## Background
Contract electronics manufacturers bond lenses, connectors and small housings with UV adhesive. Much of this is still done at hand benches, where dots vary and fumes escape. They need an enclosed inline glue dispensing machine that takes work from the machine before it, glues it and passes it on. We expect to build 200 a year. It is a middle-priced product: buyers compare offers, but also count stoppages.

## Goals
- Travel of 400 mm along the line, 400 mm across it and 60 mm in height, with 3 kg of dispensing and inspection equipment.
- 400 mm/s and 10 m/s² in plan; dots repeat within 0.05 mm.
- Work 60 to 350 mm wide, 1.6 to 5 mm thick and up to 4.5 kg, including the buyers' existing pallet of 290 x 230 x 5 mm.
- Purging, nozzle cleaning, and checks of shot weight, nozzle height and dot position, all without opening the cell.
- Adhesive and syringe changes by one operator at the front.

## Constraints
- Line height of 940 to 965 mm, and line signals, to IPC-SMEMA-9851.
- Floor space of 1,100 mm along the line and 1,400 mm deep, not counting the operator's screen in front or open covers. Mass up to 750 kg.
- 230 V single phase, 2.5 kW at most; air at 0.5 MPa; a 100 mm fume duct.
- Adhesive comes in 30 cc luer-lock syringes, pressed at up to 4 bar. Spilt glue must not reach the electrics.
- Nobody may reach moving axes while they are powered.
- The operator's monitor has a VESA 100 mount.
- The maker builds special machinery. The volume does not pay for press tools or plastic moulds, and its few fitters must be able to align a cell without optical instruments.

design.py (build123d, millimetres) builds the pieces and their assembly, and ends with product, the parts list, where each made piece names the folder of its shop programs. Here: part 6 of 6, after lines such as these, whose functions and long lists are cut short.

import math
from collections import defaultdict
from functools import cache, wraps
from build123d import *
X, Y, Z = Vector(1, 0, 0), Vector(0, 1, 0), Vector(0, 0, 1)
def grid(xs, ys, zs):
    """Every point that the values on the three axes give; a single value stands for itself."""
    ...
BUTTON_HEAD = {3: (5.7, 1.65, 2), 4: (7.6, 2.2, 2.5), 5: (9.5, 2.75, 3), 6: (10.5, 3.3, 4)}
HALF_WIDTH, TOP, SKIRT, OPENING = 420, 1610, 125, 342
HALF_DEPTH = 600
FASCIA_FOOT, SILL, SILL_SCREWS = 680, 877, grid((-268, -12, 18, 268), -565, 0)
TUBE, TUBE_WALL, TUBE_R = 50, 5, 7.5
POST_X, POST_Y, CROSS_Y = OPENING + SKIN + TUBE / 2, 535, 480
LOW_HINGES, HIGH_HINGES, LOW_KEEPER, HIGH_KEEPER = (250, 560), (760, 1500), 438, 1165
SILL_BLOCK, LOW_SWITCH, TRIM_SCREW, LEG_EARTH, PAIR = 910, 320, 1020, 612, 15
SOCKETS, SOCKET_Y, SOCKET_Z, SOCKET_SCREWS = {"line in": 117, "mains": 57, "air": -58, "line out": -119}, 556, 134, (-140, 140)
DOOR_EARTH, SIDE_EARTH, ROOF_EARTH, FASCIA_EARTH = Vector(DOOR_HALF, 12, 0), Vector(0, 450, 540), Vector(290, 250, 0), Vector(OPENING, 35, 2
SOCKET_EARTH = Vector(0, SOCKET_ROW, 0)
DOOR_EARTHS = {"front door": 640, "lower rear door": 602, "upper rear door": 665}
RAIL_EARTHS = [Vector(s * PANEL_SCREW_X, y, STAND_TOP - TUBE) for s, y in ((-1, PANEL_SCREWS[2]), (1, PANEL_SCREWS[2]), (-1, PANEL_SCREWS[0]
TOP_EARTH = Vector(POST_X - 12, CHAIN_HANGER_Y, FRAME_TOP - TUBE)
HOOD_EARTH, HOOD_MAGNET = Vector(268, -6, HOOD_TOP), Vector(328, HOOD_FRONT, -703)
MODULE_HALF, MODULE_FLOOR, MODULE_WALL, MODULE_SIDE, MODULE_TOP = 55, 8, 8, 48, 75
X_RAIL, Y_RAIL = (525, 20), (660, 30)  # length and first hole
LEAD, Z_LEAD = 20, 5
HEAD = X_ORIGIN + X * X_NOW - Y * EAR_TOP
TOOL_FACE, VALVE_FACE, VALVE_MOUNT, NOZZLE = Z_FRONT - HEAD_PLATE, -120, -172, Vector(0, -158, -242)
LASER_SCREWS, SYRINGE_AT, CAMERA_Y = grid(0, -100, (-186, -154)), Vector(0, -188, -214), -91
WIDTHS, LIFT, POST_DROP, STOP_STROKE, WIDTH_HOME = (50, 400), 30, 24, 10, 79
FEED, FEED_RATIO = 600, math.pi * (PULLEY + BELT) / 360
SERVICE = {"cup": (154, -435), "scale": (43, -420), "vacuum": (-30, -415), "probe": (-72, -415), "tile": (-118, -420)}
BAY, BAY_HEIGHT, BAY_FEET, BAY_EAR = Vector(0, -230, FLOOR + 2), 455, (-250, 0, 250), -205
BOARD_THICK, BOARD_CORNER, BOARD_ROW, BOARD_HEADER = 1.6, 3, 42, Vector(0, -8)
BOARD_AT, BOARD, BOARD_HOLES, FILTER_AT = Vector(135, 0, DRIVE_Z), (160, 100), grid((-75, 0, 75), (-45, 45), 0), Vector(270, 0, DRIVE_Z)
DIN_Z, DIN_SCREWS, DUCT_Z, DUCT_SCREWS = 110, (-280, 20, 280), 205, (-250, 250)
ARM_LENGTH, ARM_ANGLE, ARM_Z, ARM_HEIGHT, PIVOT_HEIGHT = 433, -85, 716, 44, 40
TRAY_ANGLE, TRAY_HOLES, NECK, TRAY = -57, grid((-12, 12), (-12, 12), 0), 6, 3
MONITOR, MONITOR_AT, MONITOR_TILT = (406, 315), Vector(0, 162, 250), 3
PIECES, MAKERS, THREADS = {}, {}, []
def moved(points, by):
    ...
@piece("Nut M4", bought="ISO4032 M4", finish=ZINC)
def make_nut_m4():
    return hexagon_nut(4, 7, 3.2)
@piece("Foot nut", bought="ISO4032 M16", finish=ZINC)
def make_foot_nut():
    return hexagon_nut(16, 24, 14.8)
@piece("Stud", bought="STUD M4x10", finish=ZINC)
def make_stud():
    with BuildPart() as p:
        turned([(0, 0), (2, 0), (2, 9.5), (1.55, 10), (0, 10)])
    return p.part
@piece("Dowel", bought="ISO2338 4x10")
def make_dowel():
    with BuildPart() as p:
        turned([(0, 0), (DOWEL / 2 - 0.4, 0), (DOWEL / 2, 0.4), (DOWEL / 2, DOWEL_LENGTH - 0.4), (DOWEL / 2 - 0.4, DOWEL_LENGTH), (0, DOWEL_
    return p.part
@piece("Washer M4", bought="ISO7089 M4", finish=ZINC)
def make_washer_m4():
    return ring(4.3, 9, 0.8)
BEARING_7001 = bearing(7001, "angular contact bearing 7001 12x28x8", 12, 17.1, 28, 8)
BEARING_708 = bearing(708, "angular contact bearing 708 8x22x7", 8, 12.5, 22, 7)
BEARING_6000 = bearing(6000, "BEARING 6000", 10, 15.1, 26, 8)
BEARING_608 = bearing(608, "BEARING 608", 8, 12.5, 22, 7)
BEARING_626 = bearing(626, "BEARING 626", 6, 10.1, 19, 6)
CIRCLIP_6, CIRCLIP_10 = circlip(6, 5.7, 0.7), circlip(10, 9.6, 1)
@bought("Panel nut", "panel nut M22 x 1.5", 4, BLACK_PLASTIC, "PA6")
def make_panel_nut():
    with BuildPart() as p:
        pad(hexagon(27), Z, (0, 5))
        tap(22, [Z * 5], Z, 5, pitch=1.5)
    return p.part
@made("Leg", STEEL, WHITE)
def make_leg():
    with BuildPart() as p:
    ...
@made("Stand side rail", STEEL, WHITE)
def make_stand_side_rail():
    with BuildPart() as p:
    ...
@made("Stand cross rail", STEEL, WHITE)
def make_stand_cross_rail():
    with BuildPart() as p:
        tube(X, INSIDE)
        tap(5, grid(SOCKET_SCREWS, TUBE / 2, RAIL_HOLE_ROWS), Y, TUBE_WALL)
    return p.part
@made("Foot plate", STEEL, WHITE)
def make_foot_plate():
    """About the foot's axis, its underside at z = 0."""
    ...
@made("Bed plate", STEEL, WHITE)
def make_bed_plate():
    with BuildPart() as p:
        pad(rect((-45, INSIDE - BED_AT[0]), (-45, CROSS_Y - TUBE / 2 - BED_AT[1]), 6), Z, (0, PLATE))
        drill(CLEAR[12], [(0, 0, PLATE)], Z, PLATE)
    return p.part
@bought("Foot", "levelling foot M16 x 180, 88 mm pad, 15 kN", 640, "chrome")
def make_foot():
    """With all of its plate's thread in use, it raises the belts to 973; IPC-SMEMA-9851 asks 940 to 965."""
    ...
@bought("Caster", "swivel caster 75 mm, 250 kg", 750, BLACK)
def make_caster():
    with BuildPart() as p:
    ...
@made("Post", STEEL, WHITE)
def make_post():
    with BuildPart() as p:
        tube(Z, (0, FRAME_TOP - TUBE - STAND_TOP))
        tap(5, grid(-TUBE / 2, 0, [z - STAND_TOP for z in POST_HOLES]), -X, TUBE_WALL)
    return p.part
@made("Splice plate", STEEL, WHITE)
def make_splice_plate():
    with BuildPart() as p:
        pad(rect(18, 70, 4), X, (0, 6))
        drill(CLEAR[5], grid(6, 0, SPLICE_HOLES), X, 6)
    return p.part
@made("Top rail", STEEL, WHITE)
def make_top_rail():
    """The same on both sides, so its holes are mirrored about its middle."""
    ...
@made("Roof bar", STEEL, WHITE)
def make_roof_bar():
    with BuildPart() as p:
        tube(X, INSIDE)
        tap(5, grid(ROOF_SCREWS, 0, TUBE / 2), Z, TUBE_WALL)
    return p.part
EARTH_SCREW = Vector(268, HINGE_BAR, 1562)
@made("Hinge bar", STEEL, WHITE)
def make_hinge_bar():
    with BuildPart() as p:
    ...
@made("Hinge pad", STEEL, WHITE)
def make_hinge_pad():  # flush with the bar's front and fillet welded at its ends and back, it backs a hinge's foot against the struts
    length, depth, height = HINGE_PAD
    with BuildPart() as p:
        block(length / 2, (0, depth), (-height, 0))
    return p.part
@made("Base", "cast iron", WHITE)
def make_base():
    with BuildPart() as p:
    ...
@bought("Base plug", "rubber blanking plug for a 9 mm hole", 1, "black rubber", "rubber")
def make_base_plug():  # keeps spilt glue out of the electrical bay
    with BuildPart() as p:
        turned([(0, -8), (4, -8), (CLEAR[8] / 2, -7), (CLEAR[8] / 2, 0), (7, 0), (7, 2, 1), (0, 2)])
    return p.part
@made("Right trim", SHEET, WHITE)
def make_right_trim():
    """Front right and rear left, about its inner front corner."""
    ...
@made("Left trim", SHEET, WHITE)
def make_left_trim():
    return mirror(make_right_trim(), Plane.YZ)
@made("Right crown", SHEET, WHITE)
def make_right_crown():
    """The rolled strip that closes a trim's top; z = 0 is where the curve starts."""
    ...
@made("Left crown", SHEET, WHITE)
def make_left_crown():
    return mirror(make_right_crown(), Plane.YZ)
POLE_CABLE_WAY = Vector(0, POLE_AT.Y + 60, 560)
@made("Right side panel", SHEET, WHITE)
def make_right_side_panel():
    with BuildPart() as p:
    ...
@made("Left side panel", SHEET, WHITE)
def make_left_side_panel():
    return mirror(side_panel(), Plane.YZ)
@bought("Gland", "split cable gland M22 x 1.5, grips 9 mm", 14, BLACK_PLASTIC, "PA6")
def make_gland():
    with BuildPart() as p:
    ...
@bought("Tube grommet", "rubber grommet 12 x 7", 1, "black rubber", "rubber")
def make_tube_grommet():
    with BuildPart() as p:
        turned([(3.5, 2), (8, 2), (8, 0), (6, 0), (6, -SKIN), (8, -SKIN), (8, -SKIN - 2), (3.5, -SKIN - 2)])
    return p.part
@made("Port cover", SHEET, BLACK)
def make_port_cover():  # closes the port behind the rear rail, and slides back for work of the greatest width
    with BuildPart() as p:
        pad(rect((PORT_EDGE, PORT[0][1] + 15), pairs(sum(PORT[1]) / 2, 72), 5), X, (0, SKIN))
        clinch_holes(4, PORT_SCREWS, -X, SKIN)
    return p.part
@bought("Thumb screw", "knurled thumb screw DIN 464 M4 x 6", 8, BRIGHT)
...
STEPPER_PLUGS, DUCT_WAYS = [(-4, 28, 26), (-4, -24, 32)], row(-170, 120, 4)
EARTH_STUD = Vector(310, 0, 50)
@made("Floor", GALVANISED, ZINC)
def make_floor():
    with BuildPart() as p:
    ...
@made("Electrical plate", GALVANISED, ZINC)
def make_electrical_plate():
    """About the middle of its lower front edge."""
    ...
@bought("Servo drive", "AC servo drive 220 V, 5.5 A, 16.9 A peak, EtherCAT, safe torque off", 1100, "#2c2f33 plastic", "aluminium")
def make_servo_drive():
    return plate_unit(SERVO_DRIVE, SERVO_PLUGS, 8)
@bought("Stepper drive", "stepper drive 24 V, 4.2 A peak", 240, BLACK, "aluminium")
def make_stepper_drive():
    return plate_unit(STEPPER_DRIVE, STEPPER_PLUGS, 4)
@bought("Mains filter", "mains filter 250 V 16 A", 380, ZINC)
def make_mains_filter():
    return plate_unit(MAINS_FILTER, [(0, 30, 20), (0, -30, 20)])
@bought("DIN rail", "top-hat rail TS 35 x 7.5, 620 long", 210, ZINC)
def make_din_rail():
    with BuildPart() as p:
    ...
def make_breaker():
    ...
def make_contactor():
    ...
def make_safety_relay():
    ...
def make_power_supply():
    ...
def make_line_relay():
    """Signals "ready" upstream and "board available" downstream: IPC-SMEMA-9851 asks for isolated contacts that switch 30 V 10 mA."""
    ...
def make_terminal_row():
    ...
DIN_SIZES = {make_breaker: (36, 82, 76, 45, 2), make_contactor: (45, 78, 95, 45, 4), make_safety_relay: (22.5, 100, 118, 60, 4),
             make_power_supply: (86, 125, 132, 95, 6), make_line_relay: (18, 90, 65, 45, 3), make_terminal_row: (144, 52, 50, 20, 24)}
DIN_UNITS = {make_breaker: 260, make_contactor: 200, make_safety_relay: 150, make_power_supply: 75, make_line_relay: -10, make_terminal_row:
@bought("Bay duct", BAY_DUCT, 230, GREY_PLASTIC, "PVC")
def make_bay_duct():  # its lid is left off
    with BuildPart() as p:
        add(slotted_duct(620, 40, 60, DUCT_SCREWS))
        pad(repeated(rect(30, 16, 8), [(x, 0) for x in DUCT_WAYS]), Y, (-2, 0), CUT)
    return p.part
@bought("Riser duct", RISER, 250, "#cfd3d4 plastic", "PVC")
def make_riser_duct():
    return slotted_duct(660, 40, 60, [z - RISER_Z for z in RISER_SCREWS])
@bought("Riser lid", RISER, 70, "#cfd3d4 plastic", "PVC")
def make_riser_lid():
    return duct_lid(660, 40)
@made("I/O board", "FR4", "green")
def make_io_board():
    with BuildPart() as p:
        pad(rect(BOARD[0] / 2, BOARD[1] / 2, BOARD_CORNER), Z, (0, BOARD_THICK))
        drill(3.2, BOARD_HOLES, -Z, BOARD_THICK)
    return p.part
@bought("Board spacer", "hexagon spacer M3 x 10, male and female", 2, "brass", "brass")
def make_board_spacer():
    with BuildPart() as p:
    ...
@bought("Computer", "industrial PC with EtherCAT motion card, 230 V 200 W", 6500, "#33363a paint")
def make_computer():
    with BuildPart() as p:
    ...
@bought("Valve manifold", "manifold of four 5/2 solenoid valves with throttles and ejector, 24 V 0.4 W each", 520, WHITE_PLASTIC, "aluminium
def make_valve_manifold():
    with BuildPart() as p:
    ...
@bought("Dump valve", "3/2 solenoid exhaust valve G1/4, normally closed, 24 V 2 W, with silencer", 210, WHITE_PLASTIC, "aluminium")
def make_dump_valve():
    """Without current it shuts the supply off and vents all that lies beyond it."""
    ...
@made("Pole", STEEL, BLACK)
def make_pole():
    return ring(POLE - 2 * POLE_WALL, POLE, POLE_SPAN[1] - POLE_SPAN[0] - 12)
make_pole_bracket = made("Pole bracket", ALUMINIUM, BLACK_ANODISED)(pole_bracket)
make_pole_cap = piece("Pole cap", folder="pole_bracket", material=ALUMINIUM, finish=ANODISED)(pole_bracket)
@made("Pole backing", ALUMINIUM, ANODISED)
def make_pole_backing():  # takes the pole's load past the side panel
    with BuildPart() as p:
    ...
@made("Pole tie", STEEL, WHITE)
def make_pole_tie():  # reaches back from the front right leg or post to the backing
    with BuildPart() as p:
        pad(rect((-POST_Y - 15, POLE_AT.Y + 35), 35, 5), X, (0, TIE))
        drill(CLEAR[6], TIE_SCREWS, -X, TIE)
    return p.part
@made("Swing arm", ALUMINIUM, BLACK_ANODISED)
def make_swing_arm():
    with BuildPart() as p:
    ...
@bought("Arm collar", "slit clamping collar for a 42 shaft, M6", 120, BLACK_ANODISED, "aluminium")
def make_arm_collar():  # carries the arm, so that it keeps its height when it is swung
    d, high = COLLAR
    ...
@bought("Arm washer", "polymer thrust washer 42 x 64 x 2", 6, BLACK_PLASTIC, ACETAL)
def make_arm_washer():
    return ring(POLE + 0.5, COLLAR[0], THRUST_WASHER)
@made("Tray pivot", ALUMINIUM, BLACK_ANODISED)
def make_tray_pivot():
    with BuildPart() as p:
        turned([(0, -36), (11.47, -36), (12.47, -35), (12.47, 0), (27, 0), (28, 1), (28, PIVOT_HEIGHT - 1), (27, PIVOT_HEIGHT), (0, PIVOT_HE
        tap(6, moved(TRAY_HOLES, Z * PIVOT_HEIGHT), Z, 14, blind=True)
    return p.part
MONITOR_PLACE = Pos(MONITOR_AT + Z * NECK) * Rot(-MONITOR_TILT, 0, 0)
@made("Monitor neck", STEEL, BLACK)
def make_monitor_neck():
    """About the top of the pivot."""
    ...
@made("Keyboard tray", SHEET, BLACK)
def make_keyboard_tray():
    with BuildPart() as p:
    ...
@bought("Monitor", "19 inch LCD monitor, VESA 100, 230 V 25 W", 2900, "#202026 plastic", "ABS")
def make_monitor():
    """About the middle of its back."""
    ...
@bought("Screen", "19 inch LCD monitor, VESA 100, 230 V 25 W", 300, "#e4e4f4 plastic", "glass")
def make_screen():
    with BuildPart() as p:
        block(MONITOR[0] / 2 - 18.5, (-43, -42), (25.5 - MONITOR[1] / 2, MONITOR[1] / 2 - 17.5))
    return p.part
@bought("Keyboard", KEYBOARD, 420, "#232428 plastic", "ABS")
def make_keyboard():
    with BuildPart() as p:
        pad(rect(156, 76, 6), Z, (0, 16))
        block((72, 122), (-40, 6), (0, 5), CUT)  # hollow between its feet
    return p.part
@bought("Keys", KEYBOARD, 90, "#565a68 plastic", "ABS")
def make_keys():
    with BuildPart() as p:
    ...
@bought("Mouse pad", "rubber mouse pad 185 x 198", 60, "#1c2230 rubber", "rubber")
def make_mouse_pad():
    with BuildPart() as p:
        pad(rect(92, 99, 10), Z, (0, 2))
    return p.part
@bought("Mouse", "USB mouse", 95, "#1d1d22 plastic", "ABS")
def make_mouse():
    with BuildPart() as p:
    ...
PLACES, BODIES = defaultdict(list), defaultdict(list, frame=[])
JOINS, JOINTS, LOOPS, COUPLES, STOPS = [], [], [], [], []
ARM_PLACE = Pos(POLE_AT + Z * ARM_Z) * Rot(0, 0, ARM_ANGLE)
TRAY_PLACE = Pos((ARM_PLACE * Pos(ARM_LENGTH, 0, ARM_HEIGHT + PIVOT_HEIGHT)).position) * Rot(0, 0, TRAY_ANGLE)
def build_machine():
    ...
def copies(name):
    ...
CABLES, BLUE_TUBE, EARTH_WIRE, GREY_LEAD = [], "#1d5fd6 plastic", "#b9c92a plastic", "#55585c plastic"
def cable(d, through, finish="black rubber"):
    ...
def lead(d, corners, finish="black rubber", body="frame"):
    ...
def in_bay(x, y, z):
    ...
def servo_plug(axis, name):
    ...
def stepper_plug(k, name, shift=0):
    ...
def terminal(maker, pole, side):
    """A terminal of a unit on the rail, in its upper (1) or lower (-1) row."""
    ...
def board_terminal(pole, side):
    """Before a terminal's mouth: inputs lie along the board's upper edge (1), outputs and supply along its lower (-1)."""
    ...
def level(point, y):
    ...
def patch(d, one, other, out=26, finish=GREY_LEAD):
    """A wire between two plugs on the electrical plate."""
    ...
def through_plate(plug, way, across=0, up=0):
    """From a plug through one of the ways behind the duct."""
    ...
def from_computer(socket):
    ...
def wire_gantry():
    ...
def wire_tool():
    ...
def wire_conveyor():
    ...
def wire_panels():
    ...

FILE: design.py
def wire_earth():
    """The stand goes to the earth terminals, the upper frame to the stand, and each door and panel has a wire of its own; all lugs lie on bare metal."""
    def strap(screw, out, body, stud, stud_out, *between):
        cable(4, [["frame", list(screw), list(out)], *between, [body, list(stud + stud_out * 10), list(-stud_out)]], EARTH_WIRE)

    head, plug = BUTTON_HEAD[5][1], terminal(make_terminal_row, 12, 1)
    left, right, front, top = moved(RAIL_EARTHS + [TOP_EARTH], Z * -head)
    lead(4, [plug, level(plug, front.Y), (front.X, front.Y, front.Z - 50), front], EARTH_WIRE)
    leg, post = grid(OPENING - head, POST_Y, (LEG_EARTH, HIGH_HINGES[0] - PAIR))
    lead(4, [leg, leg - X * 22, post - X * 22, post], EARTH_WIRE)
    sockets = Vector(0, CROSS_Y + TUBE / 2, SOCKET_Z)
    lead(4, moved([socket_at("mains", 18) - X * 9.5, SOCKET_EARTH + Vector(2, 0, 8)], sockets), EARTH_WIRE)
    hood = Plane(HOOD_PLACE)
    loop = ["hood", list(hood.from_local_coords(HOOD_EARTH + Vector(14, 18, -42))), list(-hood.y_dir)]
    slack = ["frame", list(EARTH_SCREW + Vector(0, -55, -68)), list(X)]
    strap(EARTH_SCREW - Y * head, (-0.6, -1, -0.8), "hood", hood.from_local_coords(HOOD_EARTH), -hood.z_dir, slack, loop)
    strap(top, -Z, "frame", ROOF_EARTH + Z * TOP, -Z)
    for s, screw in ((-1, left), (1, right)):
        strap(screw, -Z, "frame", SIDE_EARTH + X * s * HALF_WIDTH, X * -s)
    screw = Vector(OPENING - head, -POST_Y, LEG_EARTH)
    strap(screw, -X, "frame", FASCIA_EARTH + Vector(0, -HALF_DEPTH, FASCIA_FOOT), -X)
    for name, z in DOOR_EARTHS.items():
        s, stud = 1 if name == "front door" else -1, DOOR_EARTH - Y * HALF_DEPTH
        strap((s * screw.X, s * screw.Y, screw.Z), (-s, -s, 0), name, Vector(s * stud.X, s * stud.Y, z), X * -s)


def wire_bay():
    def row_terminal(pole, side=-1):
        return terminal(make_terminal_row, pole, side)

    inlet, outlet = (in_bay(FILTER_AT.X, -MAINS_FILTER[1] - 10, FILTER_AT.Z + z) for z in (-30, 30))
    patch(7, terminal(make_breaker, 0, -1), inlet)
    patch(7, outlet, terminal(make_contactor, 0, 1), 36)
    patch(7, terminal(make_contactor, 0, -1), row_terminal(0), 46)
    patch(7, outlet + Z * 8, row_terminal(6), 56)
    patch(6, outlet - Z * 8, terminal(make_power_supply, 0, -1))
    patch(7, terminal(make_power_supply, 0, 1), row_terminal(14), 36)
    patch(4, row_terminal(11), BAY + EARTH_STUD - Y * 2.2, 16, EARTH_WIRE)
    patch(5, row_terminal(15), terminal(make_contactor, 2, 1), 66)
    patch(5, terminal(make_contactor, 2, -1), row_terminal(19), 60)
    patch(4, row_terminal(17), terminal(make_safety_relay, 0, -1), 18)
    patch(4, terminal(make_safety_relay, 2, -1), terminal(make_contactor, 3, -1), 16)
    patch(5, row_terminal(23, 1), board_terminal(18, -1))
    patch(4, board_terminal(9, -1), servo_plug("z", "signals") - Z * 9)
    for pole, source in enumerate((row_terminal(23), board_terminal(14, -1), board_terminal(15, -1))):  # the coils' common plus, and their two outputs
        patch(3, source, terminal(make_line_relay, pole, 1), 6 + 4 * pole)
    for k, axis in enumerate("xyz"):
        patch(6, row_terminal(2 * k, 1), servo_plug(axis, "mains"), 50)
        patch(4, terminal(make_safety_relay, 1, -1) + X * (k - 1), servo_plug(axis, "signals") + Vector(0, 0, 12), 64 + 5 * k)
        patch(4, row_terminal(19 + k, 1), stepper_plug(k, "motor", -11), 10)
        patch(4, board_terminal(10 + k, -1), stepper_plug(k, "signals"), 6 * k)
    for one, other in ("xy", "yz"):
        patch(5, servo_plug(one, "bus") + Z * 4, servo_plug(other, "bus") - Z * 4, 20)
    for d, plug, across, socket in ((5, servo_plug("z", "bus") + Z * 4, -20, "bus"), (6, in_bay(BOARD_AT.X + BOARD_HEADER.X, -11.6, BOARD_AT.Z + BOARD_HEADER.Y), -10, "board"),
                                    (6, row_terminal(8, 1), 0, "mains")):
        back = from_computer(socket)
        lead(d, through_plate(plug, 3 if d == 6 else 2, across, 9) + [(back[1].X, back[1].Y, BAY.Z + DUCT_Z + 9)] + back[::-1], GREY_LEAD)


def wire_monitor():
    def on_tray(*corners):
        return [(TRAY_PLACE * Pos(corner)).position for corner in corners]

    def socket(x):
        return (MONITOR_PLACE * Pos(x, -12, 40 - MONITOR[1] / 2)).position

    hole, grommet = in_bay(DUCT_WAYS[3] + 22, 0, DUCT_Z + 8), POLE_CABLE_WAY + X * HALF_WIDTH
    under_arm = [(ARM_PLACE * Pos(x, 45, -14)).position for x in (20, ARM_LENGTH - 110)]
    start = from_computer("monitor")
    lead(9, start + [level(hole, start[-1].Y), level(hole, grommet.Y), grommet - X * 70, grommet + X * 60] + under_arm + on_tray((-100, socket(0).Y - 4, 0), socket(-100)))
    lead(3, on_tray((-70, 93, NECK + 10), (-70, 104, NECK + 10), (-70, socket(0).Y, 60), socket(-70)))
    lead(3, on_tray((142, 40, NECK + 10), (100, 86, NECK + 10), (100, socket(0).Y - 2, 70), socket(100)))


def wire_machine():
    for wire in (wire_bay, wire_earth, wire_panels, wire_conveyor, wire_gantry, wire_tool, wire_monitor):
        wire()
    return CABLES


def drive(joint, motor, shaft, rated, peak, speed, **more):
    return {"joint": joint, "by": [motor, shaft], "rated": round(rated, 2), "peak": round(peak, 2), "speed": speed, **more}


def thrust(newton_metres, lead, efficiency=0.9):
    return round(2000 * math.pi * newton_metres * efficiency / lead)


def show():
    """Clamp the pallet, purge, jet a dot on the tile and look at it, lay a bead round the work, and send the pallet on."""
    def over(name, y=NOZZLE.Y):
        return {"x": SERVICE[name][0] - HEAD.X, "y": SERVICE[name][1] - HEAD.Y - y}

    feed = FEED - 5
    belts = round(feed / FEED_RATIO)
    moves = [({"lift": POST_DROP, **over("cup")}, 0.6), ({"z": -12}, 0.1), ({"z": 0}, 0.1), (over("tile"), 0.7), ({"z": -34}, 0.2), ({"z": 0}, 0.2),
             (over("tile", CAMERA_Y), 0.3), ({"x": -80, "y": -65}, 0.4), ({"z": -22}, 0.1),
             ({"x": 176}, 0.7), ({"y": 112}, 0.5), ({"x": -80}, 0.7), ({"y": -65}, 0.5), ({"z": 22, "lift": 0, "stop": -STOP_STROKE}, 0.5),
             ({"front belt": belts, "rear belt": belts, "feed": feed, "x": 0, "y": 0}, 2)]
    return [{"move": move, "seconds": seconds} for move, seconds in moves]


if __name__ == "__main__":
    order = build_machine()
    assembly = Compound(children=[
        *copies("Leg"),  # Leg
        *copies("Stand side rail"),  # Stand side rail
        *copies("Stand cross rail"),  # Stand cross rail
        *copies("Foot plate"),  # Foot plate
        *copies("Bed plate"),  # Bed plate
        *copies("Pole tie"),  # Pole tie
        *copies("Caster"),  # Caster
        *copies("Cap screw M6x16"),  # Cap screw M6x16
        *copies("Foot nut"),  # Foot nut
        *copies("Foot"),  # Foot
        *copies("Floor"),  # Floor
        *copies("Clinch nut M5"),  # Clinch nut M5
        *copies("Clinch nut M4"),  # Clinch nut M4
        *copies("Button screw M5x8"),  # Button screw M5x8
        *copies("Electrical plate"),  # Electrical plate
        *copies("Clinch nut M3"),  # Clinch nut M3
        *copies("Servo drive"),  # Servo drive
        *copies("Stepper drive"),  # Stepper drive
        *copies("Mains filter"),  # Mains filter
        *copies("Button screw M4x6"),  # Button screw M4x6
        *copies("Board spacer"),  # Board spacer
        *copies("I/O board"),  # I/O board
        *copies("Button screw M3x6"),  # Button screw M3x6
        *copies("Bay duct"),  # Bay duct
        *copies("DIN rail"),  # DIN rail
        *copies("Breaker"),  # Breaker
        *copies("Contactor"),  # Contactor
        *copies("Safety relay"),  # Safety relay
        *copies("Power supply"),  # Power supply
        *copies("Line relay"),  # Line relay
        *copies("Terminal row"),  # Terminal row
        *copies("Button screw M5x6"),  # Button screw M5x6
        *copies("Computer"),  # Computer
        *copies("Valve manifold"),  # Valve manifold
        *copies("Dump valve"),  # Dump valve
        *copies("Cap screw M4x25"),  # Cap screw M4x25
        *copies("Catch jar"),  # Catch jar
        *copies("Socket plate"),  # Socket plate
        *copies("Stud"),  # Stud
        *copies("Nut M4"),  # Nut M4
        *copies("Line plug"),  # Line plug
        *copies("Mains plug"),  # Mains plug
        *copies("Panel nut"),  # Panel nut
        *copies("Air inlet"),  # Air inlet
        *copies("Air inlet nut"),  # Air inlet nut
        *copies("Base"),  # Base
        *copies("Cap screw M12x30"),  # Cap screw M12x30
        *copies("Base plug"),  # Base plug
        *copies("Dowel"),  # Dowel
        *copies("Lift cylinder"),  # Lift cylinder
        *copies("Lift ram"),  # Lift ram
        *copies("Cap screw M6x60"),  # Cap screw M6x60
        *copies("Lift table"),  # Lift table
        *copies("Cap screw M5x12"),  # Cap screw M5x12
        *copies("Support post"),  # Support post
        *copies("Post magnet"),  # Post magnet
        *copies("Station stand"),  # Station stand
        *copies("Bearing 608 inner ring"),  # Bearing 608 inner ring
        *copies("Bearing 608 outer ring"),  # Bearing 608 outer ring
        *copies("Lead screw"),  # Lead screw
        *copies("Width shaft"),  # Width shaft
        *copies("Width carriage"),  # Width carriage
        *copies("Bushing"),  # Bushing
        *copies("Lead nut"),  # Lead nut
        *copies("Cap screw M3x12"),  # Cap screw M3x12
        *copies("Set screw M5x10"),  # Set screw M5x10
        *copies("Width pulley"),  # Width pulley
        *copies("Set screw M3x5"),  # Set screw M3x5
        *copies("Station bar"),  # Station bar
        *copies("Limit sensor"),  # Limit sensor
        *copies("Button screw M3x10"),  # Button screw M3x10
        *copies("Width motor plate"),  # Width motor plate
        *copies("Cap screw M5x20"),  # Cap screw M5x20
        *copies("Width belt"),  # Width belt
        *copies("Tension plate"),  # Tension plate
        *copies("Tension hub"),  # Tension hub
        *copies("Tension roller"),  # Tension roller
        *copies("Button screw M4x14"),  # Button screw M4x14
        *copies("Button screw M4x10"),  # Button screw M4x10
        *copies("Width coupling"),  # Width coupling
        *copies("Cap screw M3x10"),  # Cap screw M3x10
        *copies("Width motor"),  # Width motor
        *copies("Width motor shaft"),  # Width motor shaft
        *copies("Button screw M5x16"),  # Button screw M5x16
        *copies("Conveyor rail"),  # Conveyor rail
        *copies("Belt motor"),  # Belt motor
        *copies("Belt motor shaft"),  # Belt motor shaft
        *copies("Drive pulley"),  # Drive pulley
        *copies("Belt track"),  # Belt track
        *copies("Button screw M3x12"),  # Button screw M3x12
        *copies("Idler hub"),  # Idler hub
        *copies("Idler"),  # Idler
        *copies("Button screw M4x16"),  # Button screw M4x16
        *copies("Conveyor belt"),  # Conveyor belt
        *copies("Clamp strip"),  # Clamp strip

        *copies("Button screw M3x8"),  # Button screw M3x8
        *copies("Photo sensor"),  # Photo sensor
        *copies("Cap screw M3x20"),  # Cap screw M3x20
        *copies("Stop cylinder"),  # Stop cylinder
        *copies("Stop pin"),  # Stop pin
        *copies("Cap screw M4x35"),  # Cap screw M4x35
        *copies("Clamp tab"),  # Clamp tab
        *copies("Cap screw M5x30"),  # Cap screw M5x30
        *copies("Cap screw M5x50"),  # Cap screw M5x50
        *copies("Service spacer"),  # Service spacer
        *copies("Service plate"),  # Service plate
        *copies("Cover spacer"),  # Cover spacer
        *copies("Cup holder"),  # Cup holder
        *copies("Scale"),  # Scale
        *copies("Vacuum cup"),  # Vacuum cup
        *copies("Height probe"),  # Height probe
        *copies("Test tile"),  # Test tile
        *copies("Cap screw M4x16"),  # Cap screw M4x16
        *copies("Vacuum fitting"),  # Vacuum fitting
        *copies("Deck cover"),  # Deck cover
        *copies("Lead grommet"),  # Lead grommet
        *copies("Button screw M4x8"),  # Button screw M4x8
        *copies("Purge cup"),  # Purge cup
        *copies("Right track plate"),  # Right track plate
        *copies("Left track plate"),  # Left track plate
        *copies("Y base"),  # Y base
        *copies("Y rail"),  # Y rail
        *copies("Block 15"),  # Block 15
        *copies("Y screw"),  # Y screw
        *copies("Ball nut"),  # Ball nut
        *copies("Slider"),  # Slider
        *copies("Sensor flag"),  # Sensor flag
        *copies("Cap screw M3x35"),  # Cap screw M3x35
        *copies("Bearing block"),  # Bearing block
        *copies("Bearing 7001 inner ring"),  # Bearing 7001 inner ring
        *copies("Bearing 7001 outer ring"),  # Bearing 7001 outer ring
        *copies("Bearing cap"),  # Bearing cap
        *copies("Cap screw M4x10"),  # Cap screw M4x10
        *copies("Buffer"),  # Buffer
        *copies("Locknut M12"),  # Locknut M12
        *copies("Y coupling"),  # Y coupling
        *copies("Idle block"),  # Idle block
        *copies("Bearing 6000 inner ring"),  # Bearing 6000 inner ring
        *copies("Bearing 6000 outer ring"),  # Bearing 6000 outer ring
        *copies("Circlip 10"),  # Circlip 10
        *copies("Button screw M5x12"),  # Button screw M5x12
        *copies("Y motor plate"),  # Y motor plate
        *copies("Y motor"),  # Y motor
        *copies("Y motor shaft"),  # Y motor shaft
        *copies("Y cover"),  # Y cover
        *copies("End cap"),  # End cap
        *copies("Button screw M4x12"),  # Button screw M4x12
        *copies("Cap screw M5x16"),  # Cap screw M5x16
        *copies("Guide base"),  # Guide base
        *copies("Guide rail"),  # Guide rail
        *copies("Block 20"),  # Block 20
        *copies("Guide slider"),  # Guide slider
        *copies("Cover block"),  # Cover block
        *copies("Guide cover"),  # Guide cover
        *copies("Guide cap"),  # Guide cap
        *copies("Beam"),  # Beam
        *copies("Left saddle"),  # Left saddle
        *copies("Right saddle"),  # Right saddle
        *copies("X base"),  # X base
        *copies("X rail"),  # X rail
        *copies("X screw"),  # X screw
        *copies("X coupling"),  # X coupling
        *copies("X motor plate"),  # X motor plate
        *copies("X motor"),  # X motor
        *copies("X motor shaft"),  # X motor shaft
        *copies("X cover"),  # X cover
        *copies("Cap screw M5x25"),  # Cap screw M5x25
        *copies("Chain tray"),  # Chain tray
        *copies("Carriage plate"),  # Carriage plate
        *copies("Chain arm"),  # Chain arm
        *copies("Z base"),  # Z base
        *copies("Z rail"),  # Z rail
        *copies("Block 12"),  # Block 12
        *copies("Z screw"),  # Z screw
        *copies("Z nut"),  # Z nut
        *copies("Z slider"),  # Z slider
        *copies("Z flag"),  # Z flag
        *copies("Cap screw M3x30"),  # Cap screw M3x30
        *copies("Z home flag"),  # Z home flag
        *copies("Z housing"),  # Z housing
        *copies("Bearing 708 inner ring"),  # Bearing 708 inner ring
        *copies("Bearing 708 outer ring"),  # Bearing 708 outer ring
        *copies("Z bearing cap"),  # Z bearing cap
        *copies("Z buffer"),  # Z buffer
        *copies("Locknut M8"),  # Locknut M8
        *copies("Z coupling"),  # Z coupling
        *copies("Z foot"),  # Z foot
        *copies("Bearing 626 inner ring"),  # Bearing 626 inner ring
        *copies("Bearing 626 outer ring"),  # Bearing 626 outer ring
        *copies("Circlip 6"),  # Circlip 6
        *copies("Z motor"),  # Z motor
        *copies("Z motor shaft"),  # Z motor shaft
        *copies("Tool plate"),  # Tool plate
        *copies("Camera"),  # Camera
        *copies("Valve bracket"),  # Valve bracket
        *copies("Height sensor"),  # Height sensor
        *copies("Cap screw M3x25"),  # Cap screw M3x25
        *copies("Cap screw M4x12"),  # Cap screw M4x12
        *copies("Ring light"),  # Ring light
        *copies("Valve plate"),  # Valve plate
        *copies("Valve"),  # Valve
        *copies("Syringe"),  # Syringe
        *copies("Syringe cap"),  # Syringe cap
        *copies("Post"),  # Post
        *copies("Top rail"),  # Top rail
        *copies("Roof bar"),  # Roof bar
        *copies("Hinge bar"),  # Hinge bar
        *copies("Splice plate"),  # Splice plate
        *copies("Hinge pad"),  # Hinge pad
        *copies("X chain end"),  # X chain end
        *copies("X chain outer link"),  # X chain outer link
        *copies("X chain inner link"),  # X chain inner link
        *copies("Chain hanger"),  # Chain hanger
        *copies("Y chain end"),  # Y chain end
        *copies("Y chain outer link"),  # Y chain outer link
        *copies("Y chain inner link"),  # Y chain inner link
        *copies("Right trim"),  # Right trim
        *copies("Right crown"),  # Right crown
        *copies("Left trim"),  # Left trim
        *copies("Left crown"),  # Left crown
        *copies("Keeper"),  # Keeper
        *copies("Button screw M5x10"),  # Button screw M5x10
        *copies("Sill block"),  # Sill block
        *copies("Hood switch"),  # Hood switch
        *copies("Riser duct"),  # Riser duct
        *copies("Riser lid"),  # Riser lid
        *copies("Right side panel"),  # Right side panel
        *copies("Port cover"),  # Port cover
        *copies("Thumb screw"),  # Thumb screw
        *copies("Bay fan"),  # Bay fan
        *copies("Gland"),  # Gland
        *copies("Pole backing"),  # Pole backing
        *copies("Pole bracket"),  # Pole bracket
        *copies("Pole"),  # Pole
        *copies("Arm collar"),  # Arm collar
        *copies("Arm washer"),  # Arm washer
        *copies("Swing arm"),  # Swing arm
        *copies("Pole cap"),  # Pole cap
        *copies("Cap screw M6x20"),  # Cap screw M6x20
        *copies("Set screw M6x10"),  # Set screw M6x10
        *copies("Button screw M6x16"),  # Button screw M6x16
        *copies("Front door"),  # Front door
        *copies("Door hinge leaf"),  # Door hinge leaf
        *copies("Door hinge arm"),  # Door hinge arm
        *copies("Latch body"),  # Latch body
        *copies("Latch handle"),  # Latch handle
        *copies("Latch cam"),  # Latch cam
        *copies("Lower rear door"),  # Lower rear door
        *copies("Air recess"),  # Air recess
        *copies("Tube grommet"),  # Tube grommet
        *copies("Air set"),  # Air set
        *copies("Upper rear door"),  # Upper rear door
        *copies("Door stiffener"),  # Door stiffener
        *copies("Hood magnet"),  # Hood magnet
        *copies("Fascia"),  # Fascia
        *copies("Isolator"),  # Isolator
        *copies("Isolator knob"),  # Isolator knob
        *copies("Power button"),  # Power button
        *copies("Pressure gauge"),  # Pressure gauge
        *copies("Pressure knob"),  # Pressure knob
        *copies("Test button"),  # Test button
        *copies("Stop guard"),  # Stop guard
        *copies("Stop mushroom"),  # Stop mushroom
        *copies("USB socket"),  # USB socket
        *copies("Hood bumper"),  # Hood bumper
        *copies("Hood"),  # Hood
        *copies("Hood stiffener"),  # Hood stiffener
        *copies("Hood cheek"),  # Hood cheek
        *copies("Strut doubler"),  # Strut doubler
        *copies("Strut boss"),  # Strut boss
        *copies("Hood striker"),  # Hood striker
        *copies("Hood hinge leaf"),  # Hood hinge leaf
        *copies("Hood hinge arm"),  # Hood hinge arm
        *copies("Window"),  # Window
        *copies("Washer M4"),  # Washer M4
        *copies("Hood handle"),  # Hood handle
        *copies("Strut block"),  # Strut block
        *copies("Strut cylinder"),  # Strut cylinder
        *copies("Strut rod"),  # Strut rod
        *copies("Strut pin"),  # Strut pin
        *copies("Left side panel"),  # Left side panel
        *copies("Roof"),  # Roof
        *copies("Exhaust base"),  # Exhaust base
        *copies("Exhaust fan"),  # Exhaust fan
        *copies("Exhaust baffle"),  # Exhaust baffle
        *copies("Exhaust shell"),  # Exhaust shell
        *copies("Exhaust lid"),  # Exhaust lid
        *copies("Tower base"),  # Tower base
        *copies("Green tier"),  # Green tier
        *copies("Amber tier"),  # Amber tier
        *copies("Red tier"),  # Red tier
        *copies("Lamp"),  # Lamp
        *copies("Shelf"),  # Shelf
        *copies("Valve controller"),  # Valve controller
        *copies("Glue regulator"),  # Glue regulator
        *copies("Set screw M8x8"),  # Set screw M8x8
        *copies("Tray pivot"),  # Tray pivot
        *copies("Set screw M8x16"),  # Set screw M8x16
        *copies("Monitor neck"),  # Monitor neck
        *copies("Keyboard tray"),  # Keyboard tray
        *copies("Button screw M6x20"),  # Button screw M6x20
        *copies("Monitor"),  # Monitor
        *copies("Screen"),  # Screen
        *copies("Keyboard"),  # Keyboard
        *copies("Keys"),  # Keys
        *copies("Mouse pad"),  # Mouse pad
        *copies("Mouse"),  # Mouse
        *copies("Pallet"),  # Pallet
    ])
    product = {
        "name": "Enclosed inline glue dispenser",
        "yearly": 200,

        "pieces": {name: PIECES[name] for name in PLACES},
        "bodies": BODIES, "joins": JOINS, "joints": JOINTS, "loops": LOOPS, "couples": COUPLES, "stops": STOPS, "order": order,
        "drives": [
            drive("y", "Y motor-1", "Y motor shaft-1", thrust(2.39, LEAD), thrust(7.17, LEAD), 400),
            drive("x", "X motor-1", "X motor shaft-1", thrust(1.27, LEAD), thrust(3.81, LEAD), 400),
            drive("z", "Z motor-1", "Z motor shaft-1", thrust(0.64, Z_LEAD), thrust(1.92, Z_LEAD), 250, brake=True),
            drive("width", "Width motor-1", "Width motor shaft-1", thrust(0.6, 2, 0.25), thrust(1.2, 2, 0.25), 20),
            drive("front belt", "Belt motor-1", "Belt motor shaft-1", 0.5, 0.8, 1090),
            drive("rear belt", "Belt motor-2", "Belt motor shaft-2", 0.5, 0.8, 1090),
            drive("lift", "Lift cylinder-1", "Lift ram-1", 245, 340, 50),
            drive("stop", "Stop cylinder-1", "Stop pin-1", 31, 44, 100),
        ],
        "tools": [{"on": "Valve-1", "at": list(HEAD + NOZZLE), "payload_kg": 3}],
        "carries": [{"on": ["Pallet-1"], "newtons": 45}],
        "tolerances": {name: {"general": "ISO 2768-mK", "features": [{"at": [hole.X, hole.Y, MODULE_FLOOR / 2], "position": RAIL_PATTERN} for hole in holes]}
                       for name, holes in (("X base", rail_screws(X_RAIL)), ("Y base", rail_screws(Y_RAIL)), ("Guide base", GUIDE_RAIL_SCREWS))},
        # Supply rails
        #   230 V 16 A: mains plug, isolator, breaker, filter; straight on to the computer, monitor, exhaust fan and 24 V supply
        #   230 V 12 A, switched: through two poles of the contactor to the three servo drives
        #   24 V 20 A: from the supply, by fused terminals, to the safety relay, I/O board, line relay, valve controller, fans and sensors
        #   24 V 12 A, switched: through the contactor's third pole and fused terminals to the stepper drives
        #   Earth: mains plug to the earth terminals; on to the socket plate, electrical plate, stand, upper frame, and a stud in each door and panel
        #   Air, 0.5 MPa: inlet, slide valve, filters, dump valve, manifold; its valves feed the glue regulator, lift, stop pin and ejector
        #   Vacuum: cleaning cup, catch jar, ejector
        #   Cooling air, 0.12 MPa: the manifold's unswitched port, the fascia's regulator and gauge, and on to the jet valve
        # Drivers and cables
        #   Y motor (4.7 A, 15 A peak), its encoder and three sensors: second servo drive, up the rear gap and the left side
        #   X motor (2.8 A, 9 A peak), its encoder and three sensors: first servo drive, by the riser and the Y chain
        #   Z motor (1.6 A, 5 A peak), its encoder and three sensors: third servo drive, by the riser and both chains; 1 mm2 cores
        #   Z brake (24 V 0.3 A): plus from the safety relay, minus from an output of the I/O board, by two cores of the motor's cable
        #   Belt motors (2.1 A) and width motor (2.8 A): one stepper drive each; the belts share two outputs of the I/O board, the width has two
        #   Valve: actuator and sensor leads from the valve controller, which the computer's motion card triggers; both tubes through both chains
        #   Camera, height sensor, scale, USB socket and the computer's button: computer
        #   Ring light, lamp, tower, four solenoids and the line relay's two coils: outputs of the I/O board
        #   Line relay: one potential-free contact to pins 1 and 2 of the upstream line plug, the other to pins 3 and 4 of the downstream one
        #   Stop button, hood switch and the three doors' switches: in series on both channels of the safety relay, which drops the contactor, the brake,
        #     the drives' safe torque off and the dump valve; then no motor runs, and lift, stop pin and syringe are vented; the power button resets it
        #   Valve controller: stays on while a guard is open, so that it can be set and keeps the fluid block warm
        #   Four bay fans: 24 V terminals
        "cables": wire_machine(),
        "show": show(),
        "spec": {
            "grams": 650000,
            "volts": 230, "watts": 2500,
            "flows": [{"of": "adhesive", "bar": 4, "in": list(HEAD + SYRINGE_AT + Z * 60), "out": list(HEAD + NOZZLE + Z), "bore": 0.2}],
            "mates": [["Monitor neck-1", "VESA 100"]],
            "work": [{"drive": "x", "by": "motor", "out": "x", "travel": 400, "newtons": 120, "rated": thrust(1.27, LEAD)},
                     {"drive": "y", "by": "motor", "out": "y", "travel": 400, "newtons": 350, "rated": thrust(2.39, LEAD)},
                     {"drive": "z", "by": "motor", "out": "z", "travel": 60, "newtons": 100, "rated": thrust(0.64, Z_LEAD)}],
        },
    }
